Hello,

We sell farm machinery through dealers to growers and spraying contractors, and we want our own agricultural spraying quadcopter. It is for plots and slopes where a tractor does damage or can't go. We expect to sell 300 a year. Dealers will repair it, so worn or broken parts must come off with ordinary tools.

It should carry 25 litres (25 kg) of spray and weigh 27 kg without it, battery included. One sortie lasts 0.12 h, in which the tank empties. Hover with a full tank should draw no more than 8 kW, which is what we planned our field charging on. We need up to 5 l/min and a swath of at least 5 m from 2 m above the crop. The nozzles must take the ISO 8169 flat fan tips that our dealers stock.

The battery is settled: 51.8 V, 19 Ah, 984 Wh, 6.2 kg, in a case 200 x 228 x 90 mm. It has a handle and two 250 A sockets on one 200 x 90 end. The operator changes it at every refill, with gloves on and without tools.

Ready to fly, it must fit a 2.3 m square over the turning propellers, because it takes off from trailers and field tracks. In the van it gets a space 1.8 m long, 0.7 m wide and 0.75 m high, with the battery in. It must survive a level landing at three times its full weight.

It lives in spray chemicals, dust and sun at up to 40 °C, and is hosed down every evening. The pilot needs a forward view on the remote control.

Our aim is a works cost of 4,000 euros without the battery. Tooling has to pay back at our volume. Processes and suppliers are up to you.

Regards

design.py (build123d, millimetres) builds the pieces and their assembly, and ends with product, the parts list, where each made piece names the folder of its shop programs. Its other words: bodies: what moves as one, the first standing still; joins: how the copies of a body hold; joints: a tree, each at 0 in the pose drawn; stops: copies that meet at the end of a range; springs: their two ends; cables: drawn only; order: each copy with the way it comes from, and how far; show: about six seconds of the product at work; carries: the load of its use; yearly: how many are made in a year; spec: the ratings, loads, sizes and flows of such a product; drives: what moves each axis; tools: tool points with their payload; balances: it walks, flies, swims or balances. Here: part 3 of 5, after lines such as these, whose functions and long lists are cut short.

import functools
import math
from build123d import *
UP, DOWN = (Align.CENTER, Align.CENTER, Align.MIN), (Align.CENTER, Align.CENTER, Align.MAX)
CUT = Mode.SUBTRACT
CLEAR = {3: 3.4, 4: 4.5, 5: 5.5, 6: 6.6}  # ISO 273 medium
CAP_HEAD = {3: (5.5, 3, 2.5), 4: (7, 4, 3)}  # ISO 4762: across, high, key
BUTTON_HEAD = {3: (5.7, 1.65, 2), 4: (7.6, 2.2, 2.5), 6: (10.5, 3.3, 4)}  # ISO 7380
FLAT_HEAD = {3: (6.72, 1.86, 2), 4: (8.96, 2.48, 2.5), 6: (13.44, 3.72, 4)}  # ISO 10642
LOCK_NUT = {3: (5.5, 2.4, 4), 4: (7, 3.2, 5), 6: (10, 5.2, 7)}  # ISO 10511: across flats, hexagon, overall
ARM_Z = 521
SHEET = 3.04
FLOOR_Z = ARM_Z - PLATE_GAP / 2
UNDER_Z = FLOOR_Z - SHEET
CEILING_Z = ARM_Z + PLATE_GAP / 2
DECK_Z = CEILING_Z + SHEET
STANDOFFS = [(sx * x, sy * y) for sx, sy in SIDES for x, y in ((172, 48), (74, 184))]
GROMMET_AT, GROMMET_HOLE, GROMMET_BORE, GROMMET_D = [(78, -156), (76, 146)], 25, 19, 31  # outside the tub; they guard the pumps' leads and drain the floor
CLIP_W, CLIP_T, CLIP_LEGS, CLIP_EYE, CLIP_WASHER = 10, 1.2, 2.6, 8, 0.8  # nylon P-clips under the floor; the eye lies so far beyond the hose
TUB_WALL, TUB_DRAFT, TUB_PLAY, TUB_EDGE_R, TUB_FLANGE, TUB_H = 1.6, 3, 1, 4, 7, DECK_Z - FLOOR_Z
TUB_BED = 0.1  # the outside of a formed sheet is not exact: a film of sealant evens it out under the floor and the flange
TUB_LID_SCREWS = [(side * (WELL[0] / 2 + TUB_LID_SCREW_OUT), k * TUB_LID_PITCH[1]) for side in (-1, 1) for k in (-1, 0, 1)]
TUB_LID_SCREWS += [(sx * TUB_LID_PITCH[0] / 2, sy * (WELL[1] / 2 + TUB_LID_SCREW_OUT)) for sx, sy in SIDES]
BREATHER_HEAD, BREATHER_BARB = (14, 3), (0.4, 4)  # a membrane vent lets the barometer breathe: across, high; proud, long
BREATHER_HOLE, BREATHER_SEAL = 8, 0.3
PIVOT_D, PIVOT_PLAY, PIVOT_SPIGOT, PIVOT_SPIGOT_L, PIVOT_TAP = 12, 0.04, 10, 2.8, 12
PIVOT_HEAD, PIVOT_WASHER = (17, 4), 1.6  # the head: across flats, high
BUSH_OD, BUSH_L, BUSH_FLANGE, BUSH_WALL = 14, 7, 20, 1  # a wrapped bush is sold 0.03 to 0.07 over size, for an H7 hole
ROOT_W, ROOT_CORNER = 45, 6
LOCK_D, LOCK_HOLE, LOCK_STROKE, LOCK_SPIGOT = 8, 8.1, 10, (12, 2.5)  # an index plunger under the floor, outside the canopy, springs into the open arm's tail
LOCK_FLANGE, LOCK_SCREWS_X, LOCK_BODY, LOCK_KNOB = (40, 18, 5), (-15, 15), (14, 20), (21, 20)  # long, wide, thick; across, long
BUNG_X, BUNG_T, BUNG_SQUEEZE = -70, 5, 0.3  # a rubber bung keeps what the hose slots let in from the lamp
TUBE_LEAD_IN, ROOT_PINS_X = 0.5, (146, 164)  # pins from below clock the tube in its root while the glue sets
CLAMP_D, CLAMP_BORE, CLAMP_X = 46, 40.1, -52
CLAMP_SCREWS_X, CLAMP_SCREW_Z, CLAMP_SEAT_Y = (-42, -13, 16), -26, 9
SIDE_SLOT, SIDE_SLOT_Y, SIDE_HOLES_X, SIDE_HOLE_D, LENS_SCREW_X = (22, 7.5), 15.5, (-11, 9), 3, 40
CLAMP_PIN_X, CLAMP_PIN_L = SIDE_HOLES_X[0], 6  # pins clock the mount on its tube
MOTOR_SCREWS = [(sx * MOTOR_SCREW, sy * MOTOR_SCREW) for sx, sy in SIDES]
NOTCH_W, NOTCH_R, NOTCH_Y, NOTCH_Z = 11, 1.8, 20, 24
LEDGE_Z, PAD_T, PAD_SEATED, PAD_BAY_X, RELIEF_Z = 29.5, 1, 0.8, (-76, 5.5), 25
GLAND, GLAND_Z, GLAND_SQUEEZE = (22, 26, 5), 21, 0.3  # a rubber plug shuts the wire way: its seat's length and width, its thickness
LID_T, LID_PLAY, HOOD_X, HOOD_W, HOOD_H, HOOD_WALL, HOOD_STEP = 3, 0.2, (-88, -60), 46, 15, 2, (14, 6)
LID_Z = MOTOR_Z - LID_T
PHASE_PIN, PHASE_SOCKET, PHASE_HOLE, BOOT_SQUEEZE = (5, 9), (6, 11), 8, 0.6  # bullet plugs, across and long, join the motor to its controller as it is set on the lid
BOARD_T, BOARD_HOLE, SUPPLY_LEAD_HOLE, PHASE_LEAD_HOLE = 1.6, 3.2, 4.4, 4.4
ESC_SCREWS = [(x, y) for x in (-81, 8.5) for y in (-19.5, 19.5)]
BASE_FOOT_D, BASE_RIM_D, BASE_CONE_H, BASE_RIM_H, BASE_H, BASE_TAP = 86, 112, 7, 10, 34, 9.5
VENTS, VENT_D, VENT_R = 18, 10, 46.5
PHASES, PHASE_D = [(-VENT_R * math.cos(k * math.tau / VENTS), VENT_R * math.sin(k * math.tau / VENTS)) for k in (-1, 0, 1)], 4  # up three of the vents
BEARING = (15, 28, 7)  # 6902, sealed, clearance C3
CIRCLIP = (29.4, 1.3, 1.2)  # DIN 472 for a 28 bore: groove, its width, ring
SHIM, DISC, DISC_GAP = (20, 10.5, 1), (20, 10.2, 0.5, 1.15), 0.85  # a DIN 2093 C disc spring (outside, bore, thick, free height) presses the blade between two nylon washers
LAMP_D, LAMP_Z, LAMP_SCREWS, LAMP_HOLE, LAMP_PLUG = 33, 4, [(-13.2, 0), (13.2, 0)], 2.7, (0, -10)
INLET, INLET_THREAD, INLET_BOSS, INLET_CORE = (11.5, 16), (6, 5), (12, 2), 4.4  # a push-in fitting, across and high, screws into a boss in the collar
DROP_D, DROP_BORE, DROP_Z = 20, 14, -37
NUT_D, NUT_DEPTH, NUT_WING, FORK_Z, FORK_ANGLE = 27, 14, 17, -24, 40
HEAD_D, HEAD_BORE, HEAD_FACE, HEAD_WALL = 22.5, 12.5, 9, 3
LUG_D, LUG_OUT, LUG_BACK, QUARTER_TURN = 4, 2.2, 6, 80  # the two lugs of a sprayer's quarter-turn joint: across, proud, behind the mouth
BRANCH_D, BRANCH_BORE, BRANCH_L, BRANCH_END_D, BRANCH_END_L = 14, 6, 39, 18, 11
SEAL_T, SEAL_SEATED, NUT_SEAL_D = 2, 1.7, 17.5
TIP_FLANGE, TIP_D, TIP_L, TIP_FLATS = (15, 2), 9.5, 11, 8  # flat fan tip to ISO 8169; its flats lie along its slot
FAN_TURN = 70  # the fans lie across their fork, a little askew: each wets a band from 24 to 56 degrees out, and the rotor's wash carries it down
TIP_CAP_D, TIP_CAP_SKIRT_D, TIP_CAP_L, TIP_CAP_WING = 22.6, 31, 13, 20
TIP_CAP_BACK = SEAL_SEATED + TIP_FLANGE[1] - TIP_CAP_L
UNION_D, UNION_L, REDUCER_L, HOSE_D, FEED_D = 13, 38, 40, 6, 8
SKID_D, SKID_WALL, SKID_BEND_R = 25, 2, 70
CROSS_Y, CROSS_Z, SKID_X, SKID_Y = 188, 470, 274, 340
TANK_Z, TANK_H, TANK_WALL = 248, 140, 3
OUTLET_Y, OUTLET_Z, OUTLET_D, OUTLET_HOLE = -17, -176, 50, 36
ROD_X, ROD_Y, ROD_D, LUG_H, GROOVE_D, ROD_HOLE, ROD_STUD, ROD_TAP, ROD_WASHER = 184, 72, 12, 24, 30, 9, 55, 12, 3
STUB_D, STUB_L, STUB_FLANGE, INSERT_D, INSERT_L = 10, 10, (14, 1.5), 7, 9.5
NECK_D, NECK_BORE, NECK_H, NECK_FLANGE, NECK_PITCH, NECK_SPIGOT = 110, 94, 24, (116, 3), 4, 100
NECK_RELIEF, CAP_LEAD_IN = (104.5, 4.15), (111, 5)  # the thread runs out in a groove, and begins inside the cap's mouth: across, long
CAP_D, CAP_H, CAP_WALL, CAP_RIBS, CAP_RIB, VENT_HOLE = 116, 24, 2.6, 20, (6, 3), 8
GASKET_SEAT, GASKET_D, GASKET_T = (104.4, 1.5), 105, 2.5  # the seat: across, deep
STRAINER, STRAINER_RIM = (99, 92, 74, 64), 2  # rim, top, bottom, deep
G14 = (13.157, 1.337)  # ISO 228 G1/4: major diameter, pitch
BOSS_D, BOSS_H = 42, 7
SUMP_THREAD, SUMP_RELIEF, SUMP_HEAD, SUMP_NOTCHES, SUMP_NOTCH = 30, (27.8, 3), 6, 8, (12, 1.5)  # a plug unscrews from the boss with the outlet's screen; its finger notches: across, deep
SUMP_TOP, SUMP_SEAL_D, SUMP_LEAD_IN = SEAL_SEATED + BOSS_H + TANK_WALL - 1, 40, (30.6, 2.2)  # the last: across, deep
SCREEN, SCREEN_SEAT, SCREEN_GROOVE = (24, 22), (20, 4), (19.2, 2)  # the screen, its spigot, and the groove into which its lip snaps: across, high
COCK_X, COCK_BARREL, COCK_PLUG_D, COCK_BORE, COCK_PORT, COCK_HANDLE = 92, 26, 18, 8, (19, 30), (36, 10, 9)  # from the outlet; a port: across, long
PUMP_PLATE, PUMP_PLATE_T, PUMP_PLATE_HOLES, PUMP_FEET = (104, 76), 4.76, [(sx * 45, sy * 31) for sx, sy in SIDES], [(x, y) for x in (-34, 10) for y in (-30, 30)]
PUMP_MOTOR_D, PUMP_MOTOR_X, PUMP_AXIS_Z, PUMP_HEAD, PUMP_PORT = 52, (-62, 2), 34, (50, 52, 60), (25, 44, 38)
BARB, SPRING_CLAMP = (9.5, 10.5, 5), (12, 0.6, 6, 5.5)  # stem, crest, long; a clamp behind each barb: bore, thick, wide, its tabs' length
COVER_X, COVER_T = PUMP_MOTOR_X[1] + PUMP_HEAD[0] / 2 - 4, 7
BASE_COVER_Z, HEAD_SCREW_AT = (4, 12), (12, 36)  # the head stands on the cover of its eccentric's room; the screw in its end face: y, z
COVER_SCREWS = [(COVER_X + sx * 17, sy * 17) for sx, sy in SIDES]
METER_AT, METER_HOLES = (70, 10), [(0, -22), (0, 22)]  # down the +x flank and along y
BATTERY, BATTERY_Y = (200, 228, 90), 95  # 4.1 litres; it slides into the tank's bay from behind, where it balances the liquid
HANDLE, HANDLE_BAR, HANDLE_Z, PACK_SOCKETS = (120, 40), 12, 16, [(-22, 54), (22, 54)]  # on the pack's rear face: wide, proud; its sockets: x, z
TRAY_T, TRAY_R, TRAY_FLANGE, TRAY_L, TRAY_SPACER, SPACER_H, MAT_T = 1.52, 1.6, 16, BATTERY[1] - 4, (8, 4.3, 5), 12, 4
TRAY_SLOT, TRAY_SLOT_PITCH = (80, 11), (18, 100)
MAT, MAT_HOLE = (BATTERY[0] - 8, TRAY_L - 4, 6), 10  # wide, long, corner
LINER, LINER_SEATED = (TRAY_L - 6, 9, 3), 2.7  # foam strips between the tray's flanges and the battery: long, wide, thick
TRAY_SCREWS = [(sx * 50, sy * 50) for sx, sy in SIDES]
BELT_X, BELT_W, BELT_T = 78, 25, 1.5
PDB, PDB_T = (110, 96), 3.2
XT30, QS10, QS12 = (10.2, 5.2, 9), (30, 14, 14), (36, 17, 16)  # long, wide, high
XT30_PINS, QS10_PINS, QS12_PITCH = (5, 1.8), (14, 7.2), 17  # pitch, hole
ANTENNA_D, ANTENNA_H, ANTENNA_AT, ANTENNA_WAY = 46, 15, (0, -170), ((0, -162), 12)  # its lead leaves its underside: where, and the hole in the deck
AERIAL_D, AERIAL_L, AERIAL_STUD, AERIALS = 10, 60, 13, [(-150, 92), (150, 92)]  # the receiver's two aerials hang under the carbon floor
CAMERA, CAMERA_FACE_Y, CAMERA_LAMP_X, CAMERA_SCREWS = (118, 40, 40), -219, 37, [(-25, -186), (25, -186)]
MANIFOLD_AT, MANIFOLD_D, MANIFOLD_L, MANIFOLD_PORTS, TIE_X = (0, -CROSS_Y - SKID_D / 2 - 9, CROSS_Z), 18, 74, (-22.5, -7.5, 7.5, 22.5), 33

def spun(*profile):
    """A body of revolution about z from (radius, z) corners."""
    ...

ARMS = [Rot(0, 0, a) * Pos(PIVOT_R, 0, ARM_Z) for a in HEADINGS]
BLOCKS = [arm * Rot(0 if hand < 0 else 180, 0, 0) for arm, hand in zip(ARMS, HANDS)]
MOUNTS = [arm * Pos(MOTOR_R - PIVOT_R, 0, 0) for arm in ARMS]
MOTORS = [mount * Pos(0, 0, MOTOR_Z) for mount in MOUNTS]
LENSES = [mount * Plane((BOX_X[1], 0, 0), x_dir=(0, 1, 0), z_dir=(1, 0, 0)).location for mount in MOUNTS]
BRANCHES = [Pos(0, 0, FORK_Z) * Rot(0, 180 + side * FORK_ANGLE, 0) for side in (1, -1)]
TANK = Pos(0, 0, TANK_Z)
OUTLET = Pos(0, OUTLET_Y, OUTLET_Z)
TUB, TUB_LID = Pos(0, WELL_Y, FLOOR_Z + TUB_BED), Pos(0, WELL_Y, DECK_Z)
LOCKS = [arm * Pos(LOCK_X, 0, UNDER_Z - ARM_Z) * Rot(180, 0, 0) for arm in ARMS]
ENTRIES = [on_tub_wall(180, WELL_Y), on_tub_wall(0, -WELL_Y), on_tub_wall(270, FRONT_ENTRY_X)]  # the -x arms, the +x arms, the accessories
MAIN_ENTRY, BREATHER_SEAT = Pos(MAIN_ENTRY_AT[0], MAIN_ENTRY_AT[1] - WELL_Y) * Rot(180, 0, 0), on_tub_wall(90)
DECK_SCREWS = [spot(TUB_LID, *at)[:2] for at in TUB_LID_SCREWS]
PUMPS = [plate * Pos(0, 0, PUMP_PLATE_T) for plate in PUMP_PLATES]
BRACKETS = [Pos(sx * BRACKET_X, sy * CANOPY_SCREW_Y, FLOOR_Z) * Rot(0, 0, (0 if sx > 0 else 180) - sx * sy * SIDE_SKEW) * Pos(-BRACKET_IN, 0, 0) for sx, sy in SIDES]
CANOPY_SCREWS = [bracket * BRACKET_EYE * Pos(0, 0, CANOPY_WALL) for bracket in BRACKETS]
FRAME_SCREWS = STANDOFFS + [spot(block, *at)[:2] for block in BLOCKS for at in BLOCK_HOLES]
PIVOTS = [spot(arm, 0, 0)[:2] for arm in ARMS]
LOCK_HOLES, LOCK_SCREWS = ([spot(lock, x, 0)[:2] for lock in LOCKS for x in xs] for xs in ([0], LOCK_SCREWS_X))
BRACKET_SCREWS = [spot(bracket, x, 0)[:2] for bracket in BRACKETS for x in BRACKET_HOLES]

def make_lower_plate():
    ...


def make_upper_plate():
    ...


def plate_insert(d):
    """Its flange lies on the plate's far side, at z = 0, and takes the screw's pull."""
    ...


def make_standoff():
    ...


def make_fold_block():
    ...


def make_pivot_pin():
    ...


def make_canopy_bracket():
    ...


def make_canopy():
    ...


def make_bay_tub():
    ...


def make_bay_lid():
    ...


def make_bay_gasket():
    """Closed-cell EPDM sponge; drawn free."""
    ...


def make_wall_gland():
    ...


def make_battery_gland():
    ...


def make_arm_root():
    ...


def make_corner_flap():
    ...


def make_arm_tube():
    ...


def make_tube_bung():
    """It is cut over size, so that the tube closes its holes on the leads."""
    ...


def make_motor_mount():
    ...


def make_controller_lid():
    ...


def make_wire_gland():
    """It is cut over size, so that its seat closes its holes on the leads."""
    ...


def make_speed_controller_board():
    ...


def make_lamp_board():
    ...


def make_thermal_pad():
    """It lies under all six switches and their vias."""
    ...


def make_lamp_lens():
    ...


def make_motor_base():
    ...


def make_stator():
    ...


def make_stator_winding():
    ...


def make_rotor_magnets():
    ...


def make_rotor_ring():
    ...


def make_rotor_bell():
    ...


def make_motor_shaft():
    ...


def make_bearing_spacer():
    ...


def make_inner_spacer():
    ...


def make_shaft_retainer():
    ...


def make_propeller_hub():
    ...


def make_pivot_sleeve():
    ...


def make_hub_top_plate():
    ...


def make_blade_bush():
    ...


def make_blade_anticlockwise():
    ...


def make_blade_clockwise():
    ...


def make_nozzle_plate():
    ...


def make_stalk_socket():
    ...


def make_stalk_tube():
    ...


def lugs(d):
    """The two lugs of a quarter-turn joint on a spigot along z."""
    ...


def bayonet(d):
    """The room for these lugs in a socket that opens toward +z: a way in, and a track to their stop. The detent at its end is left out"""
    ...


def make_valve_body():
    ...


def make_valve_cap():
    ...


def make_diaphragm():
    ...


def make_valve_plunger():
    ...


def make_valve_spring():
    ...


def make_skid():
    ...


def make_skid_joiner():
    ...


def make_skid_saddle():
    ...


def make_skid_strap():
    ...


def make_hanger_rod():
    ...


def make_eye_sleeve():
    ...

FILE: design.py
def make_filler_cap():
    """z = 0 is the face that presses the gasket."""
    rim, low, seat = CAP_D / 2, CAP_WALL - CAP_H, GASKET_SEAT[0] / 2
    with BuildPart() as cap:
        with BuildSketch(Plane.XZ) as side:
            Polygon((VENT_HOLE / 2, 0), (seat, 0), (seat, -GASKET_SEAT[1]), (NECK_D / 2, -GASKET_SEAT[1]), (NECK_D / 2, low + CAP_LEAD_IN[1]), (CAP_LEAD_IN[0] / 2 - 0.1, low + CAP_LEAD_IN[1]),
                    (CAP_LEAD_IN[0] / 2, low), (rim, low), (rim - 0.5, CAP_WALL + 1), (rim - 7, CAP_WALL + 1), (rim - 8, CAP_WALL), (VENT_HOLE / 2, CAP_WALL), align=None)
            fillet(side.vertices().sort_by_distance((rim, CAP_WALL + 1))[0], 3)
        revolve(axis=Axis.Z)
        with BuildSketch(Plane.XY.offset(low)), PolarLocations(rim - 0.2, CAP_RIBS):  # grip ribs
            SlotOverall(*CAP_RIB, rotation=90)
        extrude(amount=CAP_H - 5, taper=1.2)
    return cap.part


def make_cap_gasket():
    """Closed-cell EPDM sponge, which a hand can squeeze by a third; it is cut over size, and stays in its seat."""
    return ring(GASKET_D, NECK_BORE, GASKET_T)


def make_vent_plug():
    """A breather that snaps into the cap, with a pull tab, and a dust ring on a tether."""
    with BuildPart() as plug:
        with BuildSketch():
            Circle(11)
            with Locations((-11, 0)):
                SlotOverall(12, 7)
            with Locations((21, 0)):
                Rectangle(30, 5)
            with Locations((44, 0)):
                Circle(10.5)
                Circle(5.5, mode=CUT)
        extrude(amount=2, taper=3)
        add(spun((0, 11), (5.5, 11), (6.5, 10), (7, 1), (VENT_HOLE / 2, 1), (VENT_HOLE / 2, -CAP_WALL), (VENT_HOLE / 2 + 0.5, -CAP_WALL), (VENT_HOLE / 2 - 0.6, -CAP_WALL - 3), (0, -CAP_WALL - 3)))
        add(spun((0, 11), (4.2, 11), (3.8, 3), (1, 2.5), (1, -1), (1.8, -CAP_WALL - 3), (0, -CAP_WALL - 3)), mode=CUT)
    return plug.part


def outlet_profile():
    rim, spigot, mouth, step = BOSS_D / 2, OUTLET_HOLE / 2 - 0.1, SUMP_LEAD_IN[0] / 2, SUMP_LEAD_IN[1] - BOSS_H
    return [(SUMP_THREAD / 2, TANK_WALL), (spigot - 0.5, TANK_WALL), (spigot, TANK_WALL - 0.5), (spigot, 0), (rim, 0), (rim, 0.5 - BOSS_H), (rim - 0.5, -BOSS_H),
            (mouth, -BOSS_H), (mouth, step - 0.3), (SUMP_THREAD / 2, step)]


def make_outlet_boss():
    return spun(*outlet_profile())


def sump_plug_profile():
    """From the screen's spigot down to the head; z = 0 is the face that presses the seal."""
    seat, crest, relief, top = SCREEN_SEAT[0] / 2, SUMP_THREAD / 2, SUMP_RELIEF[0] / 2, SUMP_TOP + SCREEN_SEAT[1]
    groove, catch = SCREEN_GROOVE[0] / 2, SUMP_TOP + SCREEN_GROOVE[1]
    return [(seat - 0.5, top), (seat, top - 1), (seat, catch), (groove, catch), (groove, SUMP_TOP), (crest - 1, SUMP_TOP), (crest, SUMP_TOP - 1),
            (crest, SUMP_RELIEF[1]), (relief, SUMP_RELIEF[1]), (relief, 0), (BOSS_D / 2, 0), (BOSS_D / 2, -SUMP_HEAD)]


def sump_plug_head():
    with BuildSketch() as head:
        Circle(BOSS_D / 2)
        with PolarLocations((BOSS_D + SUMP_NOTCH[0]) / 2 - SUMP_NOTCH[1], SUMP_NOTCHES, 180 / SUMP_NOTCHES):
            Circle(SUMP_NOTCH[0] / 2, mode=CUT)
    return head.sketch


def make_sump_plug():
    profile = sump_plug_profile()
    with BuildPart() as plug:
        add(spun(*profile, (G14[0] / 2, -SUMP_HEAD), (G14[0] / 2, profile[0][1])))
        extrude(sump_plug_head(), amount=profile[0][1], both=True, mode=Mode.INTERSECT)
    return plug.part


def make_pump_plate():
    with BuildPart() as plate:
        with BuildSketch():
            RectangleRounded(*PUMP_PLATE, 6)
            RectangleRounded(60, 36, 8, mode=CUT)
            for spots, d in ((PUMP_PLATE_HOLES, CLEAR[5]), (PUMP_FEET, 4)):
                with Locations(*spots):
                    Circle(d / 2, mode=CUT)
        extrude(amount=PUMP_PLATE_T)
    return plate.part


def tray_slots():
    with BuildSketch() as slots:
        with GridLocations(*TRAY_SLOT_PITCH, 5, 2):
            SlotOverall(*TRAY_SLOT, rotation=90)
    return slots.sketch


TRAY_W = BATTERY[0] + 2 * (LINER_SEATED + TRAY_T)


def make_battery_tray():
    with BuildPart() as tray:
        with BuildSketch(Plane.XZ):
            with Locations((0, TRAY_FLANGE)):
                RectangleRounded(TRAY_W, 2 * TRAY_FLANGE, TRAY_R + TRAY_T)
                RectangleRounded(TRAY_W - 2 * TRAY_T, 2 * (TRAY_FLANGE - TRAY_T), TRAY_R, mode=CUT)
                Rectangle(TRAY_W, TRAY_FLANGE, align=(Align.CENTER, Align.MIN), mode=CUT)
        extrude(amount=TRAY_L / 2, both=True)
        extrude(tray_slots(), amount=TRAY_T, mode=CUT)
        with Locations(*TRAY_SCREWS):
            Hole(CLEAR[4] / 2, 2 * TRAY_T)
    return tray.part


def make_battery_mat():
    with BuildPart() as mat:
        with BuildSketch():
            RectangleRounded(*MAT)
            with Locations(*TRAY_SCREWS):
                Circle(MAT_HOLE / 2, mode=CUT)
        extrude(amount=MAT_T)
    return mat.part


# Bought parts

def ring(outer, bore, high):
    with BuildPart() as part:
        with BuildSketch():
            Circle(outer / 2)
            Circle(bore / 2, mode=CUT)
        extrude(amount=high)
    return part.part


def screw(d, length, head, key, key_depth):
    """A shank under a head's profile, with a hexagon socket."""
    with BuildPart() as part:
        add(spun((0, -length), (d / 2 - 0.1 * d, -length), (d / 2, 0.1 * d - length), *head, (0, head[-1][1])))
        with BuildSketch(Plane.XY.offset(head[-1][1])):
            RegularPolygon(key / 2, 6, major_radius=False)
        extrude(amount=-key_depth, mode=CUT)
    return part.part


def cap_screw(d, length):
    across, high, key = CAP_HEAD[d]
    return screw(d, length, [(d / 2, 0), (across / 2, 0), (across / 2, 0.9 * high), (0.45 * across, high)], key, 0.55 * high)


def button_screw(d, length):
    across, high, key = BUTTON_HEAD[d]
    return screw(d, length, [(d / 2, 0), (across / 2, 0), (across / 2, 0.15 * high), (0.44 * across, 0.55 * high), (0.36 * d + 0.3, high)], key, 0.6 * high)


def flat_screw(d, length):
    across, high, key = FLAT_HEAD[d]
    return screw(d, length, [(d / 2, -high), (across / 2, 0)], key, 0.6 * high)


def make_stud():
    return spun((0, 0), (2.4, 0), (3, -0.6), (3, 0.6 - ROD_STUD), (2.4, -ROD_STUD), (0, -ROD_STUD))


def make_set_screw():
    return screw(4, 5, [(2, 0)], 2, 2)


def make_tapping_screw():
    with BuildPart() as part:
        add(spun((0, -6.5), (0.2, -6.5), (1.1, -4.7), (1.1, 0), (2.1, 0), (2.1, 1), (1.4, 1.8), (0, 1.8)))
        with Locations((0, 0, 1.8)), PolarLocations(0, 2, angular_range=180):
            Box(2, 0.5, 2, mode=CUT)
    return part.part


def lock_nut(d):
    flats, hexagon, high = LOCK_NUT[d]
    with BuildPart() as nut:
        with BuildSketch():
            RegularPolygon(flats / 2, 6, major_radius=False)
        extrude(amount=hexagon)
        Cylinder(0.47 * flats, high, align=UP)
        Hole(d / 2)
    return nut.part


def bearing_ring(outer, bore):
    with BuildPart() as part:
        add(ring(outer, bore, BEARING[2]))
        chamfer([e for e in part.edges().filter_by(GeomType.CIRCLE) if 2 * e.radius in BEARING[:2]], 0.3)
    return part.part


def make_insert():
    with BuildPart() as insert:
        Cylinder(4 / 2, 5.7, align=DOWN)
        Hole(3 / 2)
    return insert.part


def make_pivot_bush():
    return spun((PIVOT_D / 2, BUSH_WALL), (BUSH_FLANGE / 2, BUSH_WALL), (BUSH_FLANGE / 2, 0), (BUSH_OD / 2, 0), (BUSH_OD / 2, BUSH_WALL - BUSH_L + 0.6), (BUSH_OD / 2 - 0.2, BUSH_WALL - BUSH_L), (PIVOT_D / 2, BUSH_WALL - BUSH_L))


def make_lock_body():
    """The fixed part of the index plunger; its spring and its rest position are left out"""
    long, wide, thick = LOCK_FLANGE
    with BuildPart() as body:
        with BuildSketch():
            SlotOverall(long, wide)
            with Locations(*[(x, 0) for x in LOCK_SCREWS_X]):
                Circle(CLEAR[4] / 2, mode=CUT)
        extrude(amount=thick)
        Cylinder(LOCK_BODY[0] / 2, LOCK_BODY[1], align=UP)
        Cylinder(LOCK_SPIGOT[0] / 2 - 0.02, LOCK_SPIGOT[1], align=DOWN)
        Hole(LOCK_D / 2 + 0.02)
    return body.part


def make_lock_pin():
    r, tip, foot, knob = LOCK_D / 2, -LOCK_SPIGOT[1] - LOCK_STROKE, LOCK_BODY[1], LOCK_KNOB[0] / 2
    waist, end = LOCK_BODY[0] / 2, foot + LOCK_KNOB[1]
    return spun((0, tip), (r - 0.8, tip), (r, tip + 1), (r, foot), (waist + 1, foot), (waist, end - 10), (knob, end - 6), (knob, end - 2), (knob - 4, end), (0, end))


def make_blade_spring():
    """Drawn free; its gap presses it flatter."""
    outer, bore, thick, high = DISC
    return spun((outer / 2, 0), (outer / 2, thick), (bore / 2, high), (bore / 2, high - thick))


def make_phase_socket():
    """z = 0 is the top of the board in which it is soldered."""
    (d, high), pin, tail = PHASE_SOCKET, PHASE_PIN[0] / 2, PHASE_LEAD_HOLE / 2 - 0.1
    return spun((0, -BOARD_T - 1), (tail, -BOARD_T - 1), (tail, 0), (d / 2, 0), (d / 2, high), (pin + 0.3, high), (pin, high - 0.6), (pin, 1), (0, 1))


def make_phase_plug():
    """z = 0 is the face on which the motor sits; the winding's end is soldered into its top."""
    r, tip, cup = PHASE_PIN[0] / 2, -LID_T - PHASE_PIN[1], PHASE_D / 2
    return spun((0, tip), (r - 0.8, tip), (r + 0.02, tip + 1.5), (r + 0.02, -LID_T - 2), (r, -LID_T - 1), (r, BASE_RIM_H - 1), (cup, BASE_RIM_H - 1), (cup, BASE_RIM_H - 5), (0, BASE_RIM_H - 5))


def make_phase_boot():
    """Drawn free; its body is squeezed into a vent of the motor, and its nose seals a hole in the lid."""
    pin, nose, body = PHASE_PIN[0] / 2, (PHASE_HOLE + BOOT_SQUEEZE) / 2, (VENT_D + BOOT_SQUEEZE) / 2
    return spun((pin, -LID_T), (nose - 0.6, -LID_T), (nose, 0.8 - LID_T), (nose, 0), (body, 0), (body, BASE_RIM_H - 1), (body - 0.6, BASE_RIM_H), (pin, BASE_RIM_H))


def make_aerial():
    r = AERIAL_D / 2
    return spun((0, AERIAL_STUD), (3, AERIAL_STUD), (3, 0), (r + 2, 0), (r + 2, -4), (r, -6), (r - 1, 2 - AERIAL_L), (r - 2.5, -AERIAL_L), (0, -AERIAL_L))


def make_spring_pin():
    r, bore = SIDE_HOLE_D / 2 + 0.02, SIDE_HOLE_D / 2 - 0.6
    with BuildPart() as pin:
        add(spun((bore, 0), (r, 0), (r, 0.5 - CLAMP_PIN_L), (r - 0.2, -CLAMP_PIN_L), (bore, -CLAMP_PIN_L)))
        Box(r + 1, 0.3, CLAMP_PIN_L, align=(Align.MIN, Align.CENTER, Align.MAX), mode=CUT)
    return pin.part


def make_circlip():
    with BuildPart() as clip:
        with BuildSketch():
            Circle(CIRCLIP[0] / 2)
            with Locations((0.6, 0)):
                Circle(BEARING[1] / 2 - 1.6, mode=CUT)
            with PolarLocations(12.3, 2, -20, 80):
                Circle(2.2)
                Circle(1, mode=CUT)
            with Locations((14, 0)):
                Rectangle(8, 4.4, mode=CUT)
        extrude(amount=CIRCLIP[2])
    return clip.part


def twin_head(d, inset):
    """The head under the socket, or its room: a cone that ends in two slanted faces."""
    with BuildPart() as head:
        add(spun((0, -NUT_DEPTH), (d / 2, -NUT_DEPTH), (d / 2 - 0.5, 2 * FORK_Z), (0, 2 * FORK_Z)))
        for branch in BRANCHES:
            split(bisect_by=Plane(branch).offset(HEAD_FACE - inset), keep=Keep.BOTTOM)
    return head.part


def make_twin_body():
    nut, step = NUT_D / 2, BRANCH_L - BRANCH_END_L
    with BuildPart() as body:
        add(spun((0, 0), (nut, 0), (nut - 0.3, -NUT_DEPTH - 0.5), (nut - 2.2, -NUT_DEPTH - 2.6), (0, -NUT_DEPTH - 2.6)))
        add(twin_head(HEAD_D, 0))
        with BuildSketch():  # finger wings
            RectangleRounded(2 * NUT_WING, 4.4, 1.2)
        extrude(amount=1 - NUT_DEPTH, taper=1.5)
        with Locations(*BRANCHES):
            add(spun((0, HEAD_FACE - 1), (BRANCH_D / 2 - 0.3, HEAD_FACE - 1), (BRANCH_D / 2, step - 2), (BRANCH_END_D / 2, step), (BRANCH_END_D / 2, BRANCH_L), (0, BRANCH_L)))
            with Locations((0, 0, BRANCH_L - LUG_BACK)):
                add(lugs(BRANCH_END_D))
            with Locations((0, 0, BRANCH_L)):
                Cylinder(BRANCH_BORE / 2, BRANCH_L - 3, align=DOWN, mode=CUT)
        Cylinder(DROP_D / 2 + 0.1, NUT_DEPTH - 1.4, align=DOWN, mode=CUT)
        Cylinder(NUT_SEAL_D / 2 + 0.05, NUT_DEPTH, align=DOWN, mode=CUT)
        add(twin_head(HEAD_BORE, HEAD_WALL), mode=CUT)
        with Locations((0, 0, SEAL_SEATED - NUT_DEPTH + LUG_BACK)):
            add(bayonet(DROP_D), mode=CUT)
    return body.part


def make_tip_cap():
    """z = 0 is the mouth of the branch on which it locks; its slot holds the tip's flats, and with them the fan, across the fork."""
    seat, back, tube, skirt, bore = SEAL_SEATED + TIP_FLANGE[1], TIP_CAP_BACK, TIP_CAP_D / 2, TIP_CAP_SKIRT_D / 2, BRANCH_END_D / 2 + 0.1
    with BuildPart() as cap:
        with BuildSketch(Plane.XY.offset(back)):  # finger wings
            RectangleRounded(2 * TIP_CAP_WING, 4, 1)
        extrude(amount=TIP_CAP_L + 1, taper=1.5)
        add(spun((0, back), (skirt, back), (skirt - 0.3, 0.8), (skirt - 1.2, 1.7), (tube, 1.7), (tube - 0.3, seat + 1.6), (tube - 1.3, seat + 2.6), (0, seat + 2.6)))
        add(spun((0, back), (bore, back), (bore, seat), (0, seat)), mode=CUT)
        with BuildSketch(Plane.XY.offset(seat)):
            Circle(TIP_D / 2 + 0.2)
            Rectangle(2 * TIP_D, TIP_FLATS + 0.2, rotation=FAN_TURN, mode=Mode.INTERSECT)
        extrude(amount=TIP_L, mode=CUT)
        with Locations(Pos(0, 0, -LUG_BACK) * Rot(180, 0, 0)):
            add(bayonet(BRANCH_END_D), mode=CUT)
    return cap.part


def make_valve_inlet():
    """A push-in fitting with a round body, tightened by a key in its bore."""
    r, high, (d, long), hose = INLET[0] / 2, INLET[1], INLET_THREAD, HOSE_D / 2 + 0.1
    with BuildPart() as fitting:
        add(spun((0, -long), (d / 2 - 0.6, -long), (d / 2, 0.6 - long), (d / 2, 0), (r, 0), (r, high - 3), (hose + 1, high - 2.5), (hose + 1, high - 1.5), (r - 0.5, high - 1.5), (r - 0.5, high),
                 (hose, high), (hose, 2), (0, 2)))
        with BuildSketch():
            RegularPolygon(3 / 2, 6, major_radius=False)
        extrude(amount=long, both=True, mode=CUT)
    return fitting.part


def make_spray_tip():
    top = TIP_FLANGE[1]
    with BuildPart() as tip:
        add(spun((2.5, 0), (TIP_FLANGE[0] / 2, 0), (TIP_FLANGE[0] / 2, top), (TIP_D / 2, top), (TIP_D / 2, TIP_L - 1), (TIP_D / 2 - 1, TIP_L), (0.5, TIP_L), (0.5, TIP_L - 3), (2.5, TIP_L - 5)))
        with BuildSketch(Plane.YZ):
            Polygon((0, TIP_L - 2.2), (1, TIP_L), (-1, TIP_L), align=None)
        extrude(amount=TIP_D, both=True, mode=CUT)
        with Locations(*[(0, side * (TIP_FLATS + TIP_D) / 2, top) for side in (1, -1)]):
            Box(TIP_D, TIP_D, TIP_L, align=UP, mode=CUT)
    return tip.part


def make_release_collar(hose):
    """The blue collar of a push-in port; z = 0 is the port's mouth."""
    return spun((hose / 2 + 0.1, -3), (hose / 2 + 1, -3), (hose / 2 + 1, 1), (hose / 2 + 3, 1), (hose / 2 + 3, 2.6), (hose / 2 + 0.1, 3))


def union(hose_a, hose_b, length):
    """A push-in fitting with a release collar at each end."""
    a, b, end = hose_a / 2, hose_b / 2, length / 2
    ends = [[(r + 3.5, side * 5), (r + 3.5, side * end), (r + 1, side * end), (r + 1, side * (end + 1)), (r + 3, side * (end + 1)), (r + 3, side * (end + 3)), (r + 0.1, side * (end + 3))]
            for r, side in ((a, -1), (b, 1))]
    return spun(*reversed(ends[0]), (b + 2.5, -3), (b + 2.5, 3), *ends[1], (b + 0.1, -5), (a + 0.1, -6))


def make_manifold():
    """Two push-in branch blocks back to back, each with one inlet at the end and two outlets below."""
    with BuildPart() as block:
        Cylinder(MANIFOLD_D / 2, MANIFOLD_L, rotation=(0, 90, 0))
        with Locations(*[(x, 0) for x in MANIFOLD_PORTS]):
            Cylinder(UNION_D / 2, 17, align=DOWN)
            add(spun((0, 0), (HOSE_D / 2 + 0.1, 0), (HOSE_D / 2 + 0.1, -14), (HOSE_D / 2 + 1, -14), (HOSE_D / 2 + 1, -17), (0, -17)), mode=CUT)
        with Locations(Rot(0, 90, 0), Rot(0, -90, 0)):
            add(spun((0, 2), (4.1, 2), (4.1, MANIFOLD_L / 2 - 3), (5, MANIFOLD_L / 2 - 3), (5, MANIFOLD_L / 2), (0, MANIFOLD_L / 2)), mode=CUT)
    return block.part


def make_cable_tie():
    reach = MANIFOLD_AT[1] + CROSS_Y
    with BuildPart() as tie:
        with BuildSketch(Plane.YZ):
            for grow, mode in ((1.2, Mode.ADD), (0, CUT)):
                big, small = SKID_D / 2 + grow, MANIFOLD_D / 2 + grow
                lean = math.asin((big - small) / -reach)
                touch = [(y - r * math.sin(lean), side * r * math.cos(lean)) for y, r, side in ((0, big, 1), (reach, small, 1), (reach, small, -1), (0, big, -1))]
                with BuildLine():
                    Line(touch[0], touch[1])
                    ThreePointArc(touch[1], (reach - small, 0), touch[2])
                    Line(touch[2], touch[3])
                    ThreePointArc(touch[3], (big, 0), touch[0])
                make_face(mode=mode)
            with Locations((SKID_D / 2 + 2.6, 0)):
                Rectangle(4, 6)
        extrude(amount=1.8, both=True)
    return tie.part


def make_outlet_elbow():
    with BuildPart() as elbow:
        Cylinder(G14[0] / 2, 10, align=UP)
        with BuildSketch():
            RegularPolygon(8.5, 6, major_radius=False)
        extrude(amount=-3)
        Cylinder(7.5, 12, align=DOWN)
        with Locations(Pos(0, 0, -12) * Rot(0, 90, 0)):
            add(spun((0, -12), (6, -12), (8.8, -9), (8.8, 26), (0, 26)))
            add(spun((0, -5), (6.1, -5), (6.1, 23), (7, 23), (7, 26), (0, 26)), mode=CUT)
        with Locations((0, 0, -12)):
            Cylinder(4.5, 22, align=UP, mode=CUT)
    return elbow.part


def make_outlet_screen():
    """A cage with open windows; their mesh is left out"""
    r, high, bore, lip = SCREEN[0] / 2, SCREEN[1], SCREEN_SEAT[0] / 2 + 0.05, SCREEN_GROOVE[0] / 2 + 0.05
    with BuildPart() as screen:
        add(spun((bore, 0), (r, 0), (r, high - 1), (r - 1, high), (0, high), (0, high - 1.5), (bore, high - 1.5), (bore, SCREEN_GROOVE[1] - 0.1), (lip, SCREEN_GROOVE[1] - 0.3), (lip, 1)))
        with Locations((0, 0, SCREEN_SEAT[1])), PolarLocations(r, 4):
            Box(r, r + 2, high - SCREEN_SEAT[1] - 2, align=UP, mode=CUT)
    return screen.part


COCK_PORTS = [Rot(0, a, 0) * Pos(0, 0, COCK_PORT[1]) for a in (-90, 0, 90)]  # from the tank, to the meter, drain

def make_cock_body():
    """A three-way cock with push-in ports; its plug turns about y."""
    r, long, barrel = COCK_PORT[0] / 2, COCK_PORT[1], COCK_BARREL / 2
    with BuildPart() as body:
        Cylinder(barrel, COCK_BARREL, rotation=(90, 0, 0))
        with Locations(*COCK_PORTS):
            Cylinder(r, long, align=DOWN)
            add(spun((0, 0), (7, 0), (7, -3), (6.1, -3), (6.1, barrel - long), (COCK_BORE / 2, barrel - long), (COCK_BORE / 2, -long), (0, -long)), mode=CUT)
        with Locations(Rot(-90, 0, 0)):
            add(spun((0, 2 - barrel), (COCK_PLUG_D / 2 + 0.03, 2 - barrel), (COCK_PLUG_D / 2 + 0.03, barrel - 2), (4.05, barrel - 2), (4.05, barrel), (0, barrel)), mode=CUT)
    return body.part


def make_cock_plug():
    """As drawn its T joins the tank to the meter; a quarter turn joins the tank to the drain, and shuts the meter off. Its seals are left out"""
    (long, wide, high), end, neck = COCK_HANDLE, COCK_BARREL / 2 - 2.05, COCK_BARREL / 2 + 0.5
    with BuildPart() as plug:
        with Locations(Rot(-90, 0, 0)):
            add(spun((0, -end), (COCK_PLUG_D / 2, -end), (COCK_PLUG_D / 2, end), (4, end), (4, neck), (0, neck)))
        with BuildSketch(Plane.XZ.offset(-neck)):
            SlotOverall(long, wide, rotation=90)
        extrude(amount=-high)
        Cylinder(COCK_BORE / 2, COCK_PLUG_D, mode=CUT)
        with Locations(Rot(0, -90, 0)):
            Cylinder(COCK_BORE / 2, COCK_PLUG_D, align=UP, mode=CUT)
    return plug.part


def make_drain_plug():
    """The blanking plug of a push-in port; z = 0 is the port's mouth."""
    tip = COCK_BARREL / 2 - COCK_PORT[1]
    return spun((0, tip), (5.5, tip), (6.1, tip + 1), (6.1, 6), (4, 8), (4, 14), (7.5, 15), (7.5, 18), (0, 18))


def make_spring_clamp():
    """Drawn closed on its hose, which runs along z. Pliers press its two tabs together to open it; the crossing of its ends is left out"""
    bore, thick, wide, tab = SPRING_CLAMP
    with BuildPart() as clamp:
        with BuildSketch():
            Circle(bore / 2 + thick)
            with PolarLocations((bore + tab) / 2, 2, 65, 100):
                Rectangle(tab, thick)
            Circle(bore / 2, mode=CUT)
        extrude(amount=wide)
    return clamp.part


def make_breather():
    """z = 0 is the tub's outside. Four legs snap behind the wall; the membrane in the head and the seal under it are left out"""
    r, (head, thick), (proud, long) = BREATHER_HOLE / 2 - 0.05, BREATHER_HEAD, BREATHER_BARB
    tip = -TUB_WALL - long
    with BuildPart() as vent:
        add(spun((0, thick), (head / 2, thick), (head / 2, BREATHER_SEAL), (r, BREATHER_SEAL), (r, -TUB_WALL), (r + proud, -TUB_WALL), (r - proud, tip), (r - 1, tip), (r - 1, thick - 1), (0, thick - 1)))
        with Locations(Rot(0, 0, 0), Rot(0, 0, 90)):
            Box(head, 1.5, -tip, align=DOWN, mode=CUT)
    return vent.part


def make_tank_fitting():
    """Closed at its inner end, so that no thread leads into the tank."""
    top, floor = STUB_FLANGE[1], STUB_FLANGE[1] - INSERT_L
    return spun((INSERT_D / 2, top), (STUB_FLANGE[0] / 2, top), (STUB_FLANGE[0] / 2, 0), (STUB_D / 2, 0), (STUB_D / 2, 0.5 - STUB_L), (STUB_D / 2 - 0.5, -STUB_L), (0, -STUB_L), (0, floor), (INSERT_D / 2, floor))


def p_clip(hose):
    """Drawn closed: the lower leg lies on z = 0, and the hose runs along y."""
    loop, bend, end = (hose + CLIP_T) / 2, 1 + CLIP_T / 2, hose / 2 + CLIP_EYE + CLIP_W / 2
    centre, upper = loop + CLIP_T / 2, CLIP_LEGS - CLIP_T / 2
    fall = math.degrees(math.asin((centre - upper - bend) / (loop + bend)))
    knee = (loop + bend) * math.cos(math.radians(fall))
    with BuildPart() as clip:
        with BuildLine(Plane.XZ) as path:
            Line((end, CLIP_T / 2), (0, CLIP_T / 2))
            CenterArc((0, centre), loop, -90, -270 - fall)
            CenterArc((knee, upper + bend), bend, 180 - fall, 90 + fall)
            Line((knee, upper), (end, upper))
        with BuildSketch(Plane((end, 0, CLIP_T / 2), x_dir=(0, 1, 0), z_dir=(-1, 0, 0))):
            Rectangle(CLIP_W, CLIP_T)
        sweep(path=path.line)
        with Locations((hose / 2 + CLIP_EYE, 0)):
            Hole(4.4 / 2)
        fillet(clip.edges().filter_by(Axis.Z).group_by(Axis.X)[-1], 0.4 * CLIP_W)
    return clip.part


def make_tray_liner():
    with BuildPart() as strip:
        Box(LINER[2], *LINER[:2], align=(Align.MAX, Align.CENTER, Align.MAX))
    return strip.part


def make_strainer():
    rim, top, bottom, deep = STRAINER[0] / 2, STRAINER[1] / 2, STRAINER[2] / 2, STRAINER[3]
    with BuildPart() as basket:
        add(spun((top - 1.5, STRAINER_RIM - 0.3), (rim, STRAINER_RIM - 0.3), (rim, 0), (top, 0), (bottom, -deep), (0, -deep), (0, 1.5 - deep), (bottom - 1.5, 1.5 - deep)))
        with Locations((0, 0, -deep * 0.3), (0, 0, -deep * 0.72)), PolarLocations(top, 8):  # mesh windows
            Box(24, 24, deep * 0.33, mode=CUT)
    return basket.part


def make_pump_base_cover():
    long, wide = PUMP_HEAD[:2]
    with BuildPart() as cover:
        with BuildSketch(Plane.XY.offset(BASE_COVER_Z[0])), Locations((COVER_X, 0)):
            RectangleRounded(long + 1, wide, 6)
            RectangleRounded(long - 8, wide - 8, 3, mode=CUT)
        extrude(amount=BASE_COVER_Z[1] - BASE_COVER_Z[0])
    return cover.part


def make_pump_case():
    (x0, x1), (long, wide, high), r = PUMP_MOTOR_X, PUMP_HEAD, PUMP_MOTOR_D / 2
    with BuildPart() as case:
        with BuildSketch():
            with Locations((PUMP_FEET[0][0] / 2 + PUMP_FEET[-1][0] / 2, 0)):
                RectangleRounded(56, 70, 5)
            with Locations(*PUMP_FEET):
                Circle(CLEAR[4] / 2, mode=CUT)
        extrude(amount=4)
        with BuildSketch(), Locations((COVER_X, 0)):
            RectangleRounded(long, wide - 2, 6)
        extrude(amount=high)
        with Locations(Pos(COVER_X + long / 2, *HEAD_SCREW_AT) * Rot(0, 90, 0)):
            Cylinder(3 / 2, 7, align=DOWN, mode=CUT)
        with Locations(Pos(0, 0, PUMP_AXIS_Z) * Rot(0, 90, 0)):
            add(spun((0, x0), (r - 4, x0), (r, x0 + 4), (r - 1, x1), (0, x1)))
            add(spun((0, x0 + 2), (4, x0 + 2), (4, x0 + 8), (r - 3.5, x0 + 8), (r - 3.5, x1 - 8), (4, x1 - 8), (4, x1 + 12), (12, x1 + 12), (12, x1 + 30), (0, x1 + 30)), mode=CUT)
        add(make_pump_base_cover(), mode=CUT)
        with Locations(Pos(PUMP_PORT[0], 0, PUMP_PORT[1] + 5) * Rot(90, 0, 0)):
            stem, crest, barb, end = BARB[0] / 2, BARB[1] / 2, PUMP_PORT[2] - BARB[2], PUMP_PORT[2]
            add(spun((0, -end), (stem - 0.3, -end), (crest, -barb), (stem, -barb), (stem, barb), (crest, barb), (stem - 0.3, end), (0, end)))
            Cylinder(7 / 2, 2 * PUMP_PORT[2], mode=CUT)
        with Locations(*[(*at, high) for at in COVER_SCREWS]):
            Cylinder(3 / 2, 7, align=DOWN, mode=CUT)
    return case.part


def make_pump_cover():
    with BuildPart() as cover:
        with BuildSketch(Plane.XY.offset(PUMP_HEAD[2])):
            with Locations((COVER_X, 0)):
                RectangleRounded(PUMP_HEAD[0] - 2, PUMP_HEAD[1] - 4, 6)
            with Locations(*COVER_SCREWS):
                Circle(CLEAR[3] / 2, mode=CUT)
        extrude(amount=COVER_T)
        with Locations((COVER_X, 0, PUMP_HEAD[2] + COVER_T)):
            Cone(12, 10, 2.5, align=UP)
            with PolarLocations(0, 2, angular_range=180):  # ribs
                Box(PUMP_HEAD[0] - 6, 2, 1.5, align=UP)
    return cover.part


def make_pump_rotor():
    """Motor rotor, shaft and the eccentric that works the diaphragm; along z."""
    (x0, x1), r = PUMP_MOTOR_X, PUMP_MOTOR_D / 2 - 4
    with BuildPart() as rotor:
        add(spun((0, x0 + 2.1), (3.97, x0 + 2.1), (3.97, x0 + 8.1), (r, x0 + 8.1), (r, x1 - 8.1), (3.97, x1 - 8.1), (3.97, x1 + 26), (0, x1 + 26)))
        with Locations((1.5, 0, x1 + 20)):
            Cylinder(9, 8)
    return rotor.part


def make_flow_meter():
    """Turbine meter with one inlet and a branch outlet to the two pumps."""
    with BuildPart() as meter:
        with BuildSketch():
            SlotOverall(56, 14, rotation=90)
            with Locations(*METER_HOLES):
                Circle(CLEAR[4] / 2, mode=CUT)
        extrude(amount=3)
        Cylinder(16, 28, align=UP)
        with Locations(Pos(0, 0, 17) * Rot(0, 90, 0)):
            add(spun((0, -32), (8.5, -32), (8.5, 34), (0, 34)))
        with Locations(Pos(26, 0, 17) * Rot(90, 0, 0)):
            Cylinder(8.5, 36)
            Cylinder(6.1, 36, mode=CUT)
        with Locations(Pos(0, 0, 17) * Rot(0, 90, 0)):
            add(spun((0, -32), (6.1, -32), (6.1, 26), (0, 26)), mode=CUT)
    return meter.part


def brick(long, wide, high, corner):
    with BuildPart() as part:
        with BuildSketch():
            RectangleRounded(long, wide, corner)
        extrude(amount=high)
        chamfer(part.faces().sort_by(Axis.Z)[-1].edges(), corner / 3)
    return part.part


def make_battery():
    with BuildPart() as pack:
        add(brick(*BATTERY, 6))
        with BuildSketch(Plane.XY.offset(HANDLE_Z)), Locations((0, BATTERY[1] / 2)):
            RectangleRounded(HANDLE[0], 2 * HANDLE[1], 18)
            RectangleRounded(HANDLE[0] - 2 * HANDLE_BAR, 2 * (HANDLE[1] - HANDLE_BAR), 18 - HANDLE_BAR, mode=CUT)
        extrude(amount=HANDLE_BAR / 2, both=True)
    return pack.part


def make_battery_strap():
    low, high = -TRAY_T - MAT_T, BATTERY[2]
    with BuildPart() as strap:
        with BuildSketch(Plane.YZ), Locations((0, (low + high) / 2)):
            RectangleRounded(BATTERY[1] + 2 * BELT_T, high - low + 2 * BELT_T, 2 + BELT_T)
            RectangleRounded(BATTERY[1], high - low, 2, mode=CUT)
        extrude(amount=BELT_W / 2, both=True)
    return strap.part


def plug_body(long, wide, high):
    """The keyed outline of a power plug: two corners are cut off at its minus end."""
    with BuildSketch() as outline:
        Rectangle(long, wide)
        chamfer(outline.vertices().group_by(Axis.X)[0], wide / 3.5)
    with BuildPart() as part:
        extrude(outline.sketch, amount=high)
    return part.part


def power_socket(long, wide, high, pitch=0, hole=0):
    with BuildPart() as socket:
        add(plug_body(long, wide, high))
        if pitch:
            with GridLocations(pitch, 0, 2, 1):
                Cylinder(hole / 2 - 0.1, PDB_T + 1, align=DOWN)
        with Locations((0, 0, high / 2)):
            add(plug_body(long - 2, wide - 2, high), mode=CUT)
    return socket.part


def power_plug(long, wide, high):
    with BuildPart() as plug:
        with Locations((0, 0, high / 2)):
            add(plug_body(long - 1.96, wide - 1.96, high / 2))
        with Locations((0, 0, high)):
            add(plug_body(long, wide, high * 0.6))
    return plug.part


def make_camera():
    long, high, deep = CAMERA
    with BuildPart() as camera:
        with BuildSketch():
            RectangleRounded(long, high, high / 2 - 4)
        extrude(amount=-deep)
        fillet(camera.faces().sort_by(Axis.Z)[-1].edges(), 2)
        Cone(10, 8.5, 4, align=UP)
        with Locations((-CAMERA_LAMP_X, 0), (CAMERA_LAMP_X, 0)):
            Cylinder(10, 3, align=DOWN, mode=CUT)
        with Locations(*[Pos(x, -high / 2, CAMERA_FACE_Y - y) * Rot(90, 0, 0) for x, y in CAMERA_SCREWS]):
            Cylinder(3 / 2, 8, align=DOWN, mode=CUT)
    return camera.part


def make_camera_lamp():
    return spun((0, -3), (10, -3), (10, 0), (8, 1.2), (4, 2), (0, 2.2))


def make_antenna():
    return spun((0, 0), (ANTENNA_D / 2, 0), (ANTENNA_D / 2, ANTENNA_H - 5), (ANTENNA_D / 2 - 6, ANTENNA_H), (0, ANTENNA_H))


def grommet(hole, cable, across, flange, panel):
    lip, groove, bore = across / 2, hole / 2, cable / 2
    with BuildPart() as part:
        add(spun((bore, -flange), (lip, -flange), (lip, 0), (groove, 0), (groove, panel), (lip, panel), (lip, panel + flange), (bore, panel + flange)))
        fillet(part.edges().filter_by(GeomType.CIRCLE).group_by(SortBy.RADIUS)[-1], 0.4 * flange)
    return part.part


FLIP = Rot(180, 0, 0)
SUMP_PLUG = TANK * OUTLET * Pos(0, 0, -BOSS_H - SEAL_SEATED)
ELBOW = SUMP_PLUG * Pos(0, 0, -SUMP_HEAD) * Rot(0, 0, -5)
COCK = ELBOW * Pos(COCK_X, 0, -12)  # a short stiff tube carries it from the elbow
HOSE_CLAMPS = [pump * Pos(PUMP_PORT[0], 0, PUMP_PORT[1] + 5) * Rot(90, 0, 0) * Rot(0, a, 0) * Pos(0, 0, PUMP_PORT[2] - BARB[2] - SPRING_CLAMP[2] - 0.5) for pump in PUMPS for a in (0, 180)]
REDUCERS = [Plane((-104, -166, 170), z_dir=(-0.8, 0.3, 0.5)).location, Plane((-86, 220, 250), z_dir=(0, 0, 1)).location]  # they hang in the pressure hoses
MANIFOLD = Pos(*MANIFOLD_AT)

if __name__ == "__main__":
    standoff, block, pivot, bush, lock, bracket = make_standoff(), make_fold_block(), make_pivot_pin(), make_pivot_bush(), make_lock_pin(), make_canopy_bracket()
    root, tube, mount, lid, esc, pad = make_arm_root(), make_arm_tube(), make_motor_mount(), make_controller_lid(), make_speed_controller_board(), make_thermal_pad()
    lens, lamp, set_screw, tapping_screw, spring_pin = make_lamp_lens(), make_lamp_board(), make_set_screw(), make_tapping_screw(), make_spring_pin()
    base, stator, winding, magnets, rotor_ring, bell = make_motor_base(), make_stator(), make_stator_winding(), make_rotor_magnets(), make_rotor_ring(), make_rotor_bell()
    shaft, spacer, retainer, circlip = make_motor_shaft(), make_bearing_spacer(), make_shaft_retainer(), make_circlip()
    inner_ring, outer_ring = bearing_ring(19.2, BEARING[0]), bearing_ring(BEARING[1], 19.4)
    hub, top_plate, blade_a, blade_c = make_propeller_hub(), make_hub_top_plate(), make_blade_anticlockwise(), make_blade_clockwise()
    sleeve, blade_bush, shim, blade_spring = make_pivot_sleeve(), make_blade_bush(), ring(*SHIM), make_blade_spring()
    nozzle_plate, socket, stalk, valve, valve_cap = make_nozzle_plate(), make_stalk_socket(), make_stalk_tube(), make_valve_body(), make_valve_cap()
    diaphragm, plunger, spring, twin, tip_cap, tip = make_diaphragm(), make_valve_plunger(), make_valve_spring(), make_twin_body(), make_tip_cap(), make_spray_tip()
    inlet, twin_seal, tip_seal, insert = make_valve_inlet(), ring(NUT_SEAL_D, HEAD_BORE, SEAL_T), ring(BRANCH_END_D - 1.5, 7, SEAL_T), make_insert()
    hose_union, collar_6, collar_8, collar_12, tie = union(HOSE_D, HOSE_D, UNION_L), make_release_collar(HOSE_D), make_release_collar(FEED_D), make_release_collar(12), make_cable_tie()
    skid, joiner, saddle, skid_strap = make_skid(), make_skid_joiner(), make_skid_saddle(), make_skid_strap()
    rod, stud, tank_fitting, tank_insert = make_hanger_rod(), make_stud(), make_tank_fitting(), ring(INSERT_D, 4, INSERT_L)
    pump_plate, pump, pump_cover, pump_base_cover, pump_rotor = make_pump_plate(), make_pump_case(), make_pump_cover(), make_pump_base_cover(), make_pump_rotor()
    arm_clip, feed_clip, clip_washer, liner = p_clip(HOSE_D), p_clip(FEED_D), ring(9, 4.3, CLIP_WASHER), make_tray_liner()
    board_spacer, strap, camera_lamp, reducer = ring(6, 3, SPACER_H), make_battery_strap(), make_camera_lamp(), union(12, FEED_D, REDUCER_L)
    floor_grommet, thick_washer, wall_gland, bung, spring_clamp = grommet(GROMMET_HOLE, GROMMET_BORE, GROMMET_D, 2, SHEET), ring(17, 6.4, ROD_WASHER), make_wall_gland(), make_tube_bung(), make_spring_clamp()
    lock_body, flap, eye_sleeve, tray_spacer, aerial = make_lock_body(), make_corner_flap(), make_eye_sleeve(), ring(*TRAY_SPACER), make_aerial()
    gland, phase_socket, phase_plug, phase_boot, inner_spacer = make_wire_gland(), make_phase_socket(), make_phase_plug(), make_phase_boot(), make_inner_spacer()
    qs10_socket, qs10_plug, xt30_socket, xt30_plug = power_socket(*QS10, *QS10_PINS), power_plug(*QS10), power_socket(*XT30, *XT30_PINS), power_plug(*XT30)
    qs12_socket, qs12_plug = power_socket(*QS12), power_plug(*QS12)
    m3x6, m3x8, m3x10, m4x8, m4x10, m4x14, m6x12, m6x30 = (button_screw(*size) for size in ((3, 6), (3, 8), (3, 10), (4, 8), (4, 10), (4, 14), (6, 12), (6, 30)))
    m3x12, m4x16, m4x20, m4x30 = (cap_screw(*size) for size in ((3, 12), (4, 16), (4, 20), (4, 30)))
    m3_flat, m4_flat, m6_flat = flat_screw(3, 8), flat_screw(4, 14), flat_screw(6, 12)
    m3_nut, m4_nut, m6_nut, washer = lock_nut(3), lock_nut(4), lock_nut(6), ring(18, 6.4, PIVOT_WASHER)
    lock_insert, lid_insert = plate_insert(4), plate_insert(3)
    faces = (Pos(0, 0, DECK_Z), Pos(0, 0, UNDER_Z) * FLIP)
    assembly = Compound(children=[
        Pos(0, 0, UNDER_Z) * make_lower_plate(),  # Lower plate-1
        Pos(0, 0, CEILING_Z) * make_upper_plate(),  # Upper plate-1
        *[Pos(*at, FLOOR_Z) * lock_insert for at in LOCK_SCREWS],  # Lock insert
        *[Pos(*at, CEILING_Z) * FLIP * lid_insert for at in DECK_SCREWS],  # Lid insert
        *[Pos(*at, ARM_Z) * standoff for at in STANDOFFS],  # Standoff
        *[place * block for place in BLOCKS],  # Fold block
        *[Pos(*at) * face * m4x10 for face in faces for at in FRAME_SCREWS],  # Frame screw, thread lock
        *[arm * pivot for arm in ARMS],  # Pivot pin
        *[Pos(*at) * faces[1] * washer for at in PIVOTS],  # Pivot washer
        *[Pos(*at) * faces[1] * Pos(0, 0, PIVOT_WASHER) * m6x12 for at in PIVOTS],  # Pivot screw, thread lock
        *[place * lock for place in LOCKS],  # Lock pin
        *[place * lock_body for place in LOCKS],  # Lock body
        *[place * Pos(x, 0, LOCK_FLANGE[2]) * m4x8 for place in LOCKS for x in LOCK_SCREWS_X],  # Lock screw, thread lock
        *[place * bracket for place in BRACKETS],  # Canopy bracket
        *[Pos(*at) * faces[1] * m3x6 for at in BRACKET_SCREWS],  # Bracket screw
        make_canopy(),  # Canopy-1
        *[place * m3x6 for place in CANOPY_SCREWS],  # Canopy screw
        TUB * make_bay_tub(),  # Bay tub-1
        *[TUB * place * wall_gland for place in ENTRIES],  # Wall gland
        TUB * MAIN_ENTRY * make_battery_gland(),  # Battery gland-1
        TUB * BREATHER_SEAT * make_breather(),  # Breather-1
        TUB_LID * Pos(0, 0, TUB_BED + TUB_WALL) * make_bay_gasket(),  # Bay gasket-1
        TUB_LID * make_bay_lid(),  # Bay lid-1
        *[TUB_LID * Pos(*at, TUB_WALL) * m3x6 for at in TUB_LID_SCREWS],  # Bay lid screw
        *[arm * root for arm in ARMS],  # Arm root
        *[place * flap for place in BLOCKS],  # Corner flap
        *[arm * Pos(x, 0, -ROOT_W / 2) * FLIP * spring_pin for arm in ARMS for x in ROOT_PINS_X],  # Root pin
        *[arm * side * Pos(0, 0, ROOT_W / 2) * bush for arm in ARMS for side in (Pos(), FLIP)],  # Pivot bush
        *[place * tube for place in MOUNTS],  # Arm tube
        *[place * Plane.YZ.offset(BUNG_X).location * bung for place in MOUNTS],  # Tube bung
        *[place * mount for place in MOUNTS],  # Motor mount
        *[place * Pos(x, CLAMP_SEAT_Y, CLAMP_SCREW_Z) * Rot(-90, 0, 0) * m4x20 for place in MOUNTS for x in CLAMP_SCREWS_X],  # Clamp screw
        *[place * Pos(CLAMP_PIN_X, 0, 0) * Rot(a, 0, 0) * Pos(0, 0, CLAMP_D / 2) * spring_pin for place in MOUNTS for a in (90, -90)],  # Clamp pin
        *[place * Pos(0, 0, LEDGE_Z - PAD_SEATED) * pad for place in MOUNTS],  # Thermal pad
        *[place * Pos(0, 0, LEDGE_Z) * esc for place in MOUNTS],  # Speed controller board
        *[place * Pos(*at, LEDGE_Z + BOARD_T) * m3x6 for place in MOUNTS for at in ESC_SCREWS],  # Controller screw
        *[place * Pos(0, 0, LID_Z) * lid for place in MOUNTS],  # Controller lid
        *[place * Pos(0, 0, GLAND_Z) * gland for place in MOUNTS],  # Wire gland
        *[place * Pos(*at, LEDGE_Z + BOARD_T) * phase_socket for place in MOUNTS for at in PHASES],  # Phase socket
        *[place * Pos(*at) * phase_plug for place in MOTORS for at in PHASES],  # Phase plug
        *[place * Pos(*at) * phase_boot for place in MOTORS for at in PHASES],  # Phase boot
        *[place * lens for place in LENSES],  # Lamp lens
        *[place * Pos(0, 0, LAMP_Z) * lamp for place in LENSES],  # Lamp board
        *[place * Pos(*at, LAMP_Z) * FLIP * tapping_screw for place in LENSES for at in LAMP_SCREWS],  # Lamp screw
        *[place * Pos(LENS_SCREW_X, 0, 0) * Rot(a, 0, 0) * Pos(0, 0, CLAMP_D / 2 + 0.2) * set_screw for place in MOUNTS for a in (90, -90)],  # Lens set screw
        *[place * base for place in MOTORS],  # Motor base
        *[place * Pos(*at, NOTCH_Z) * FLIP * m4x30 for place in MOUNTS for at in MOTOR_SCREWS],  # Motor screw, thread lock
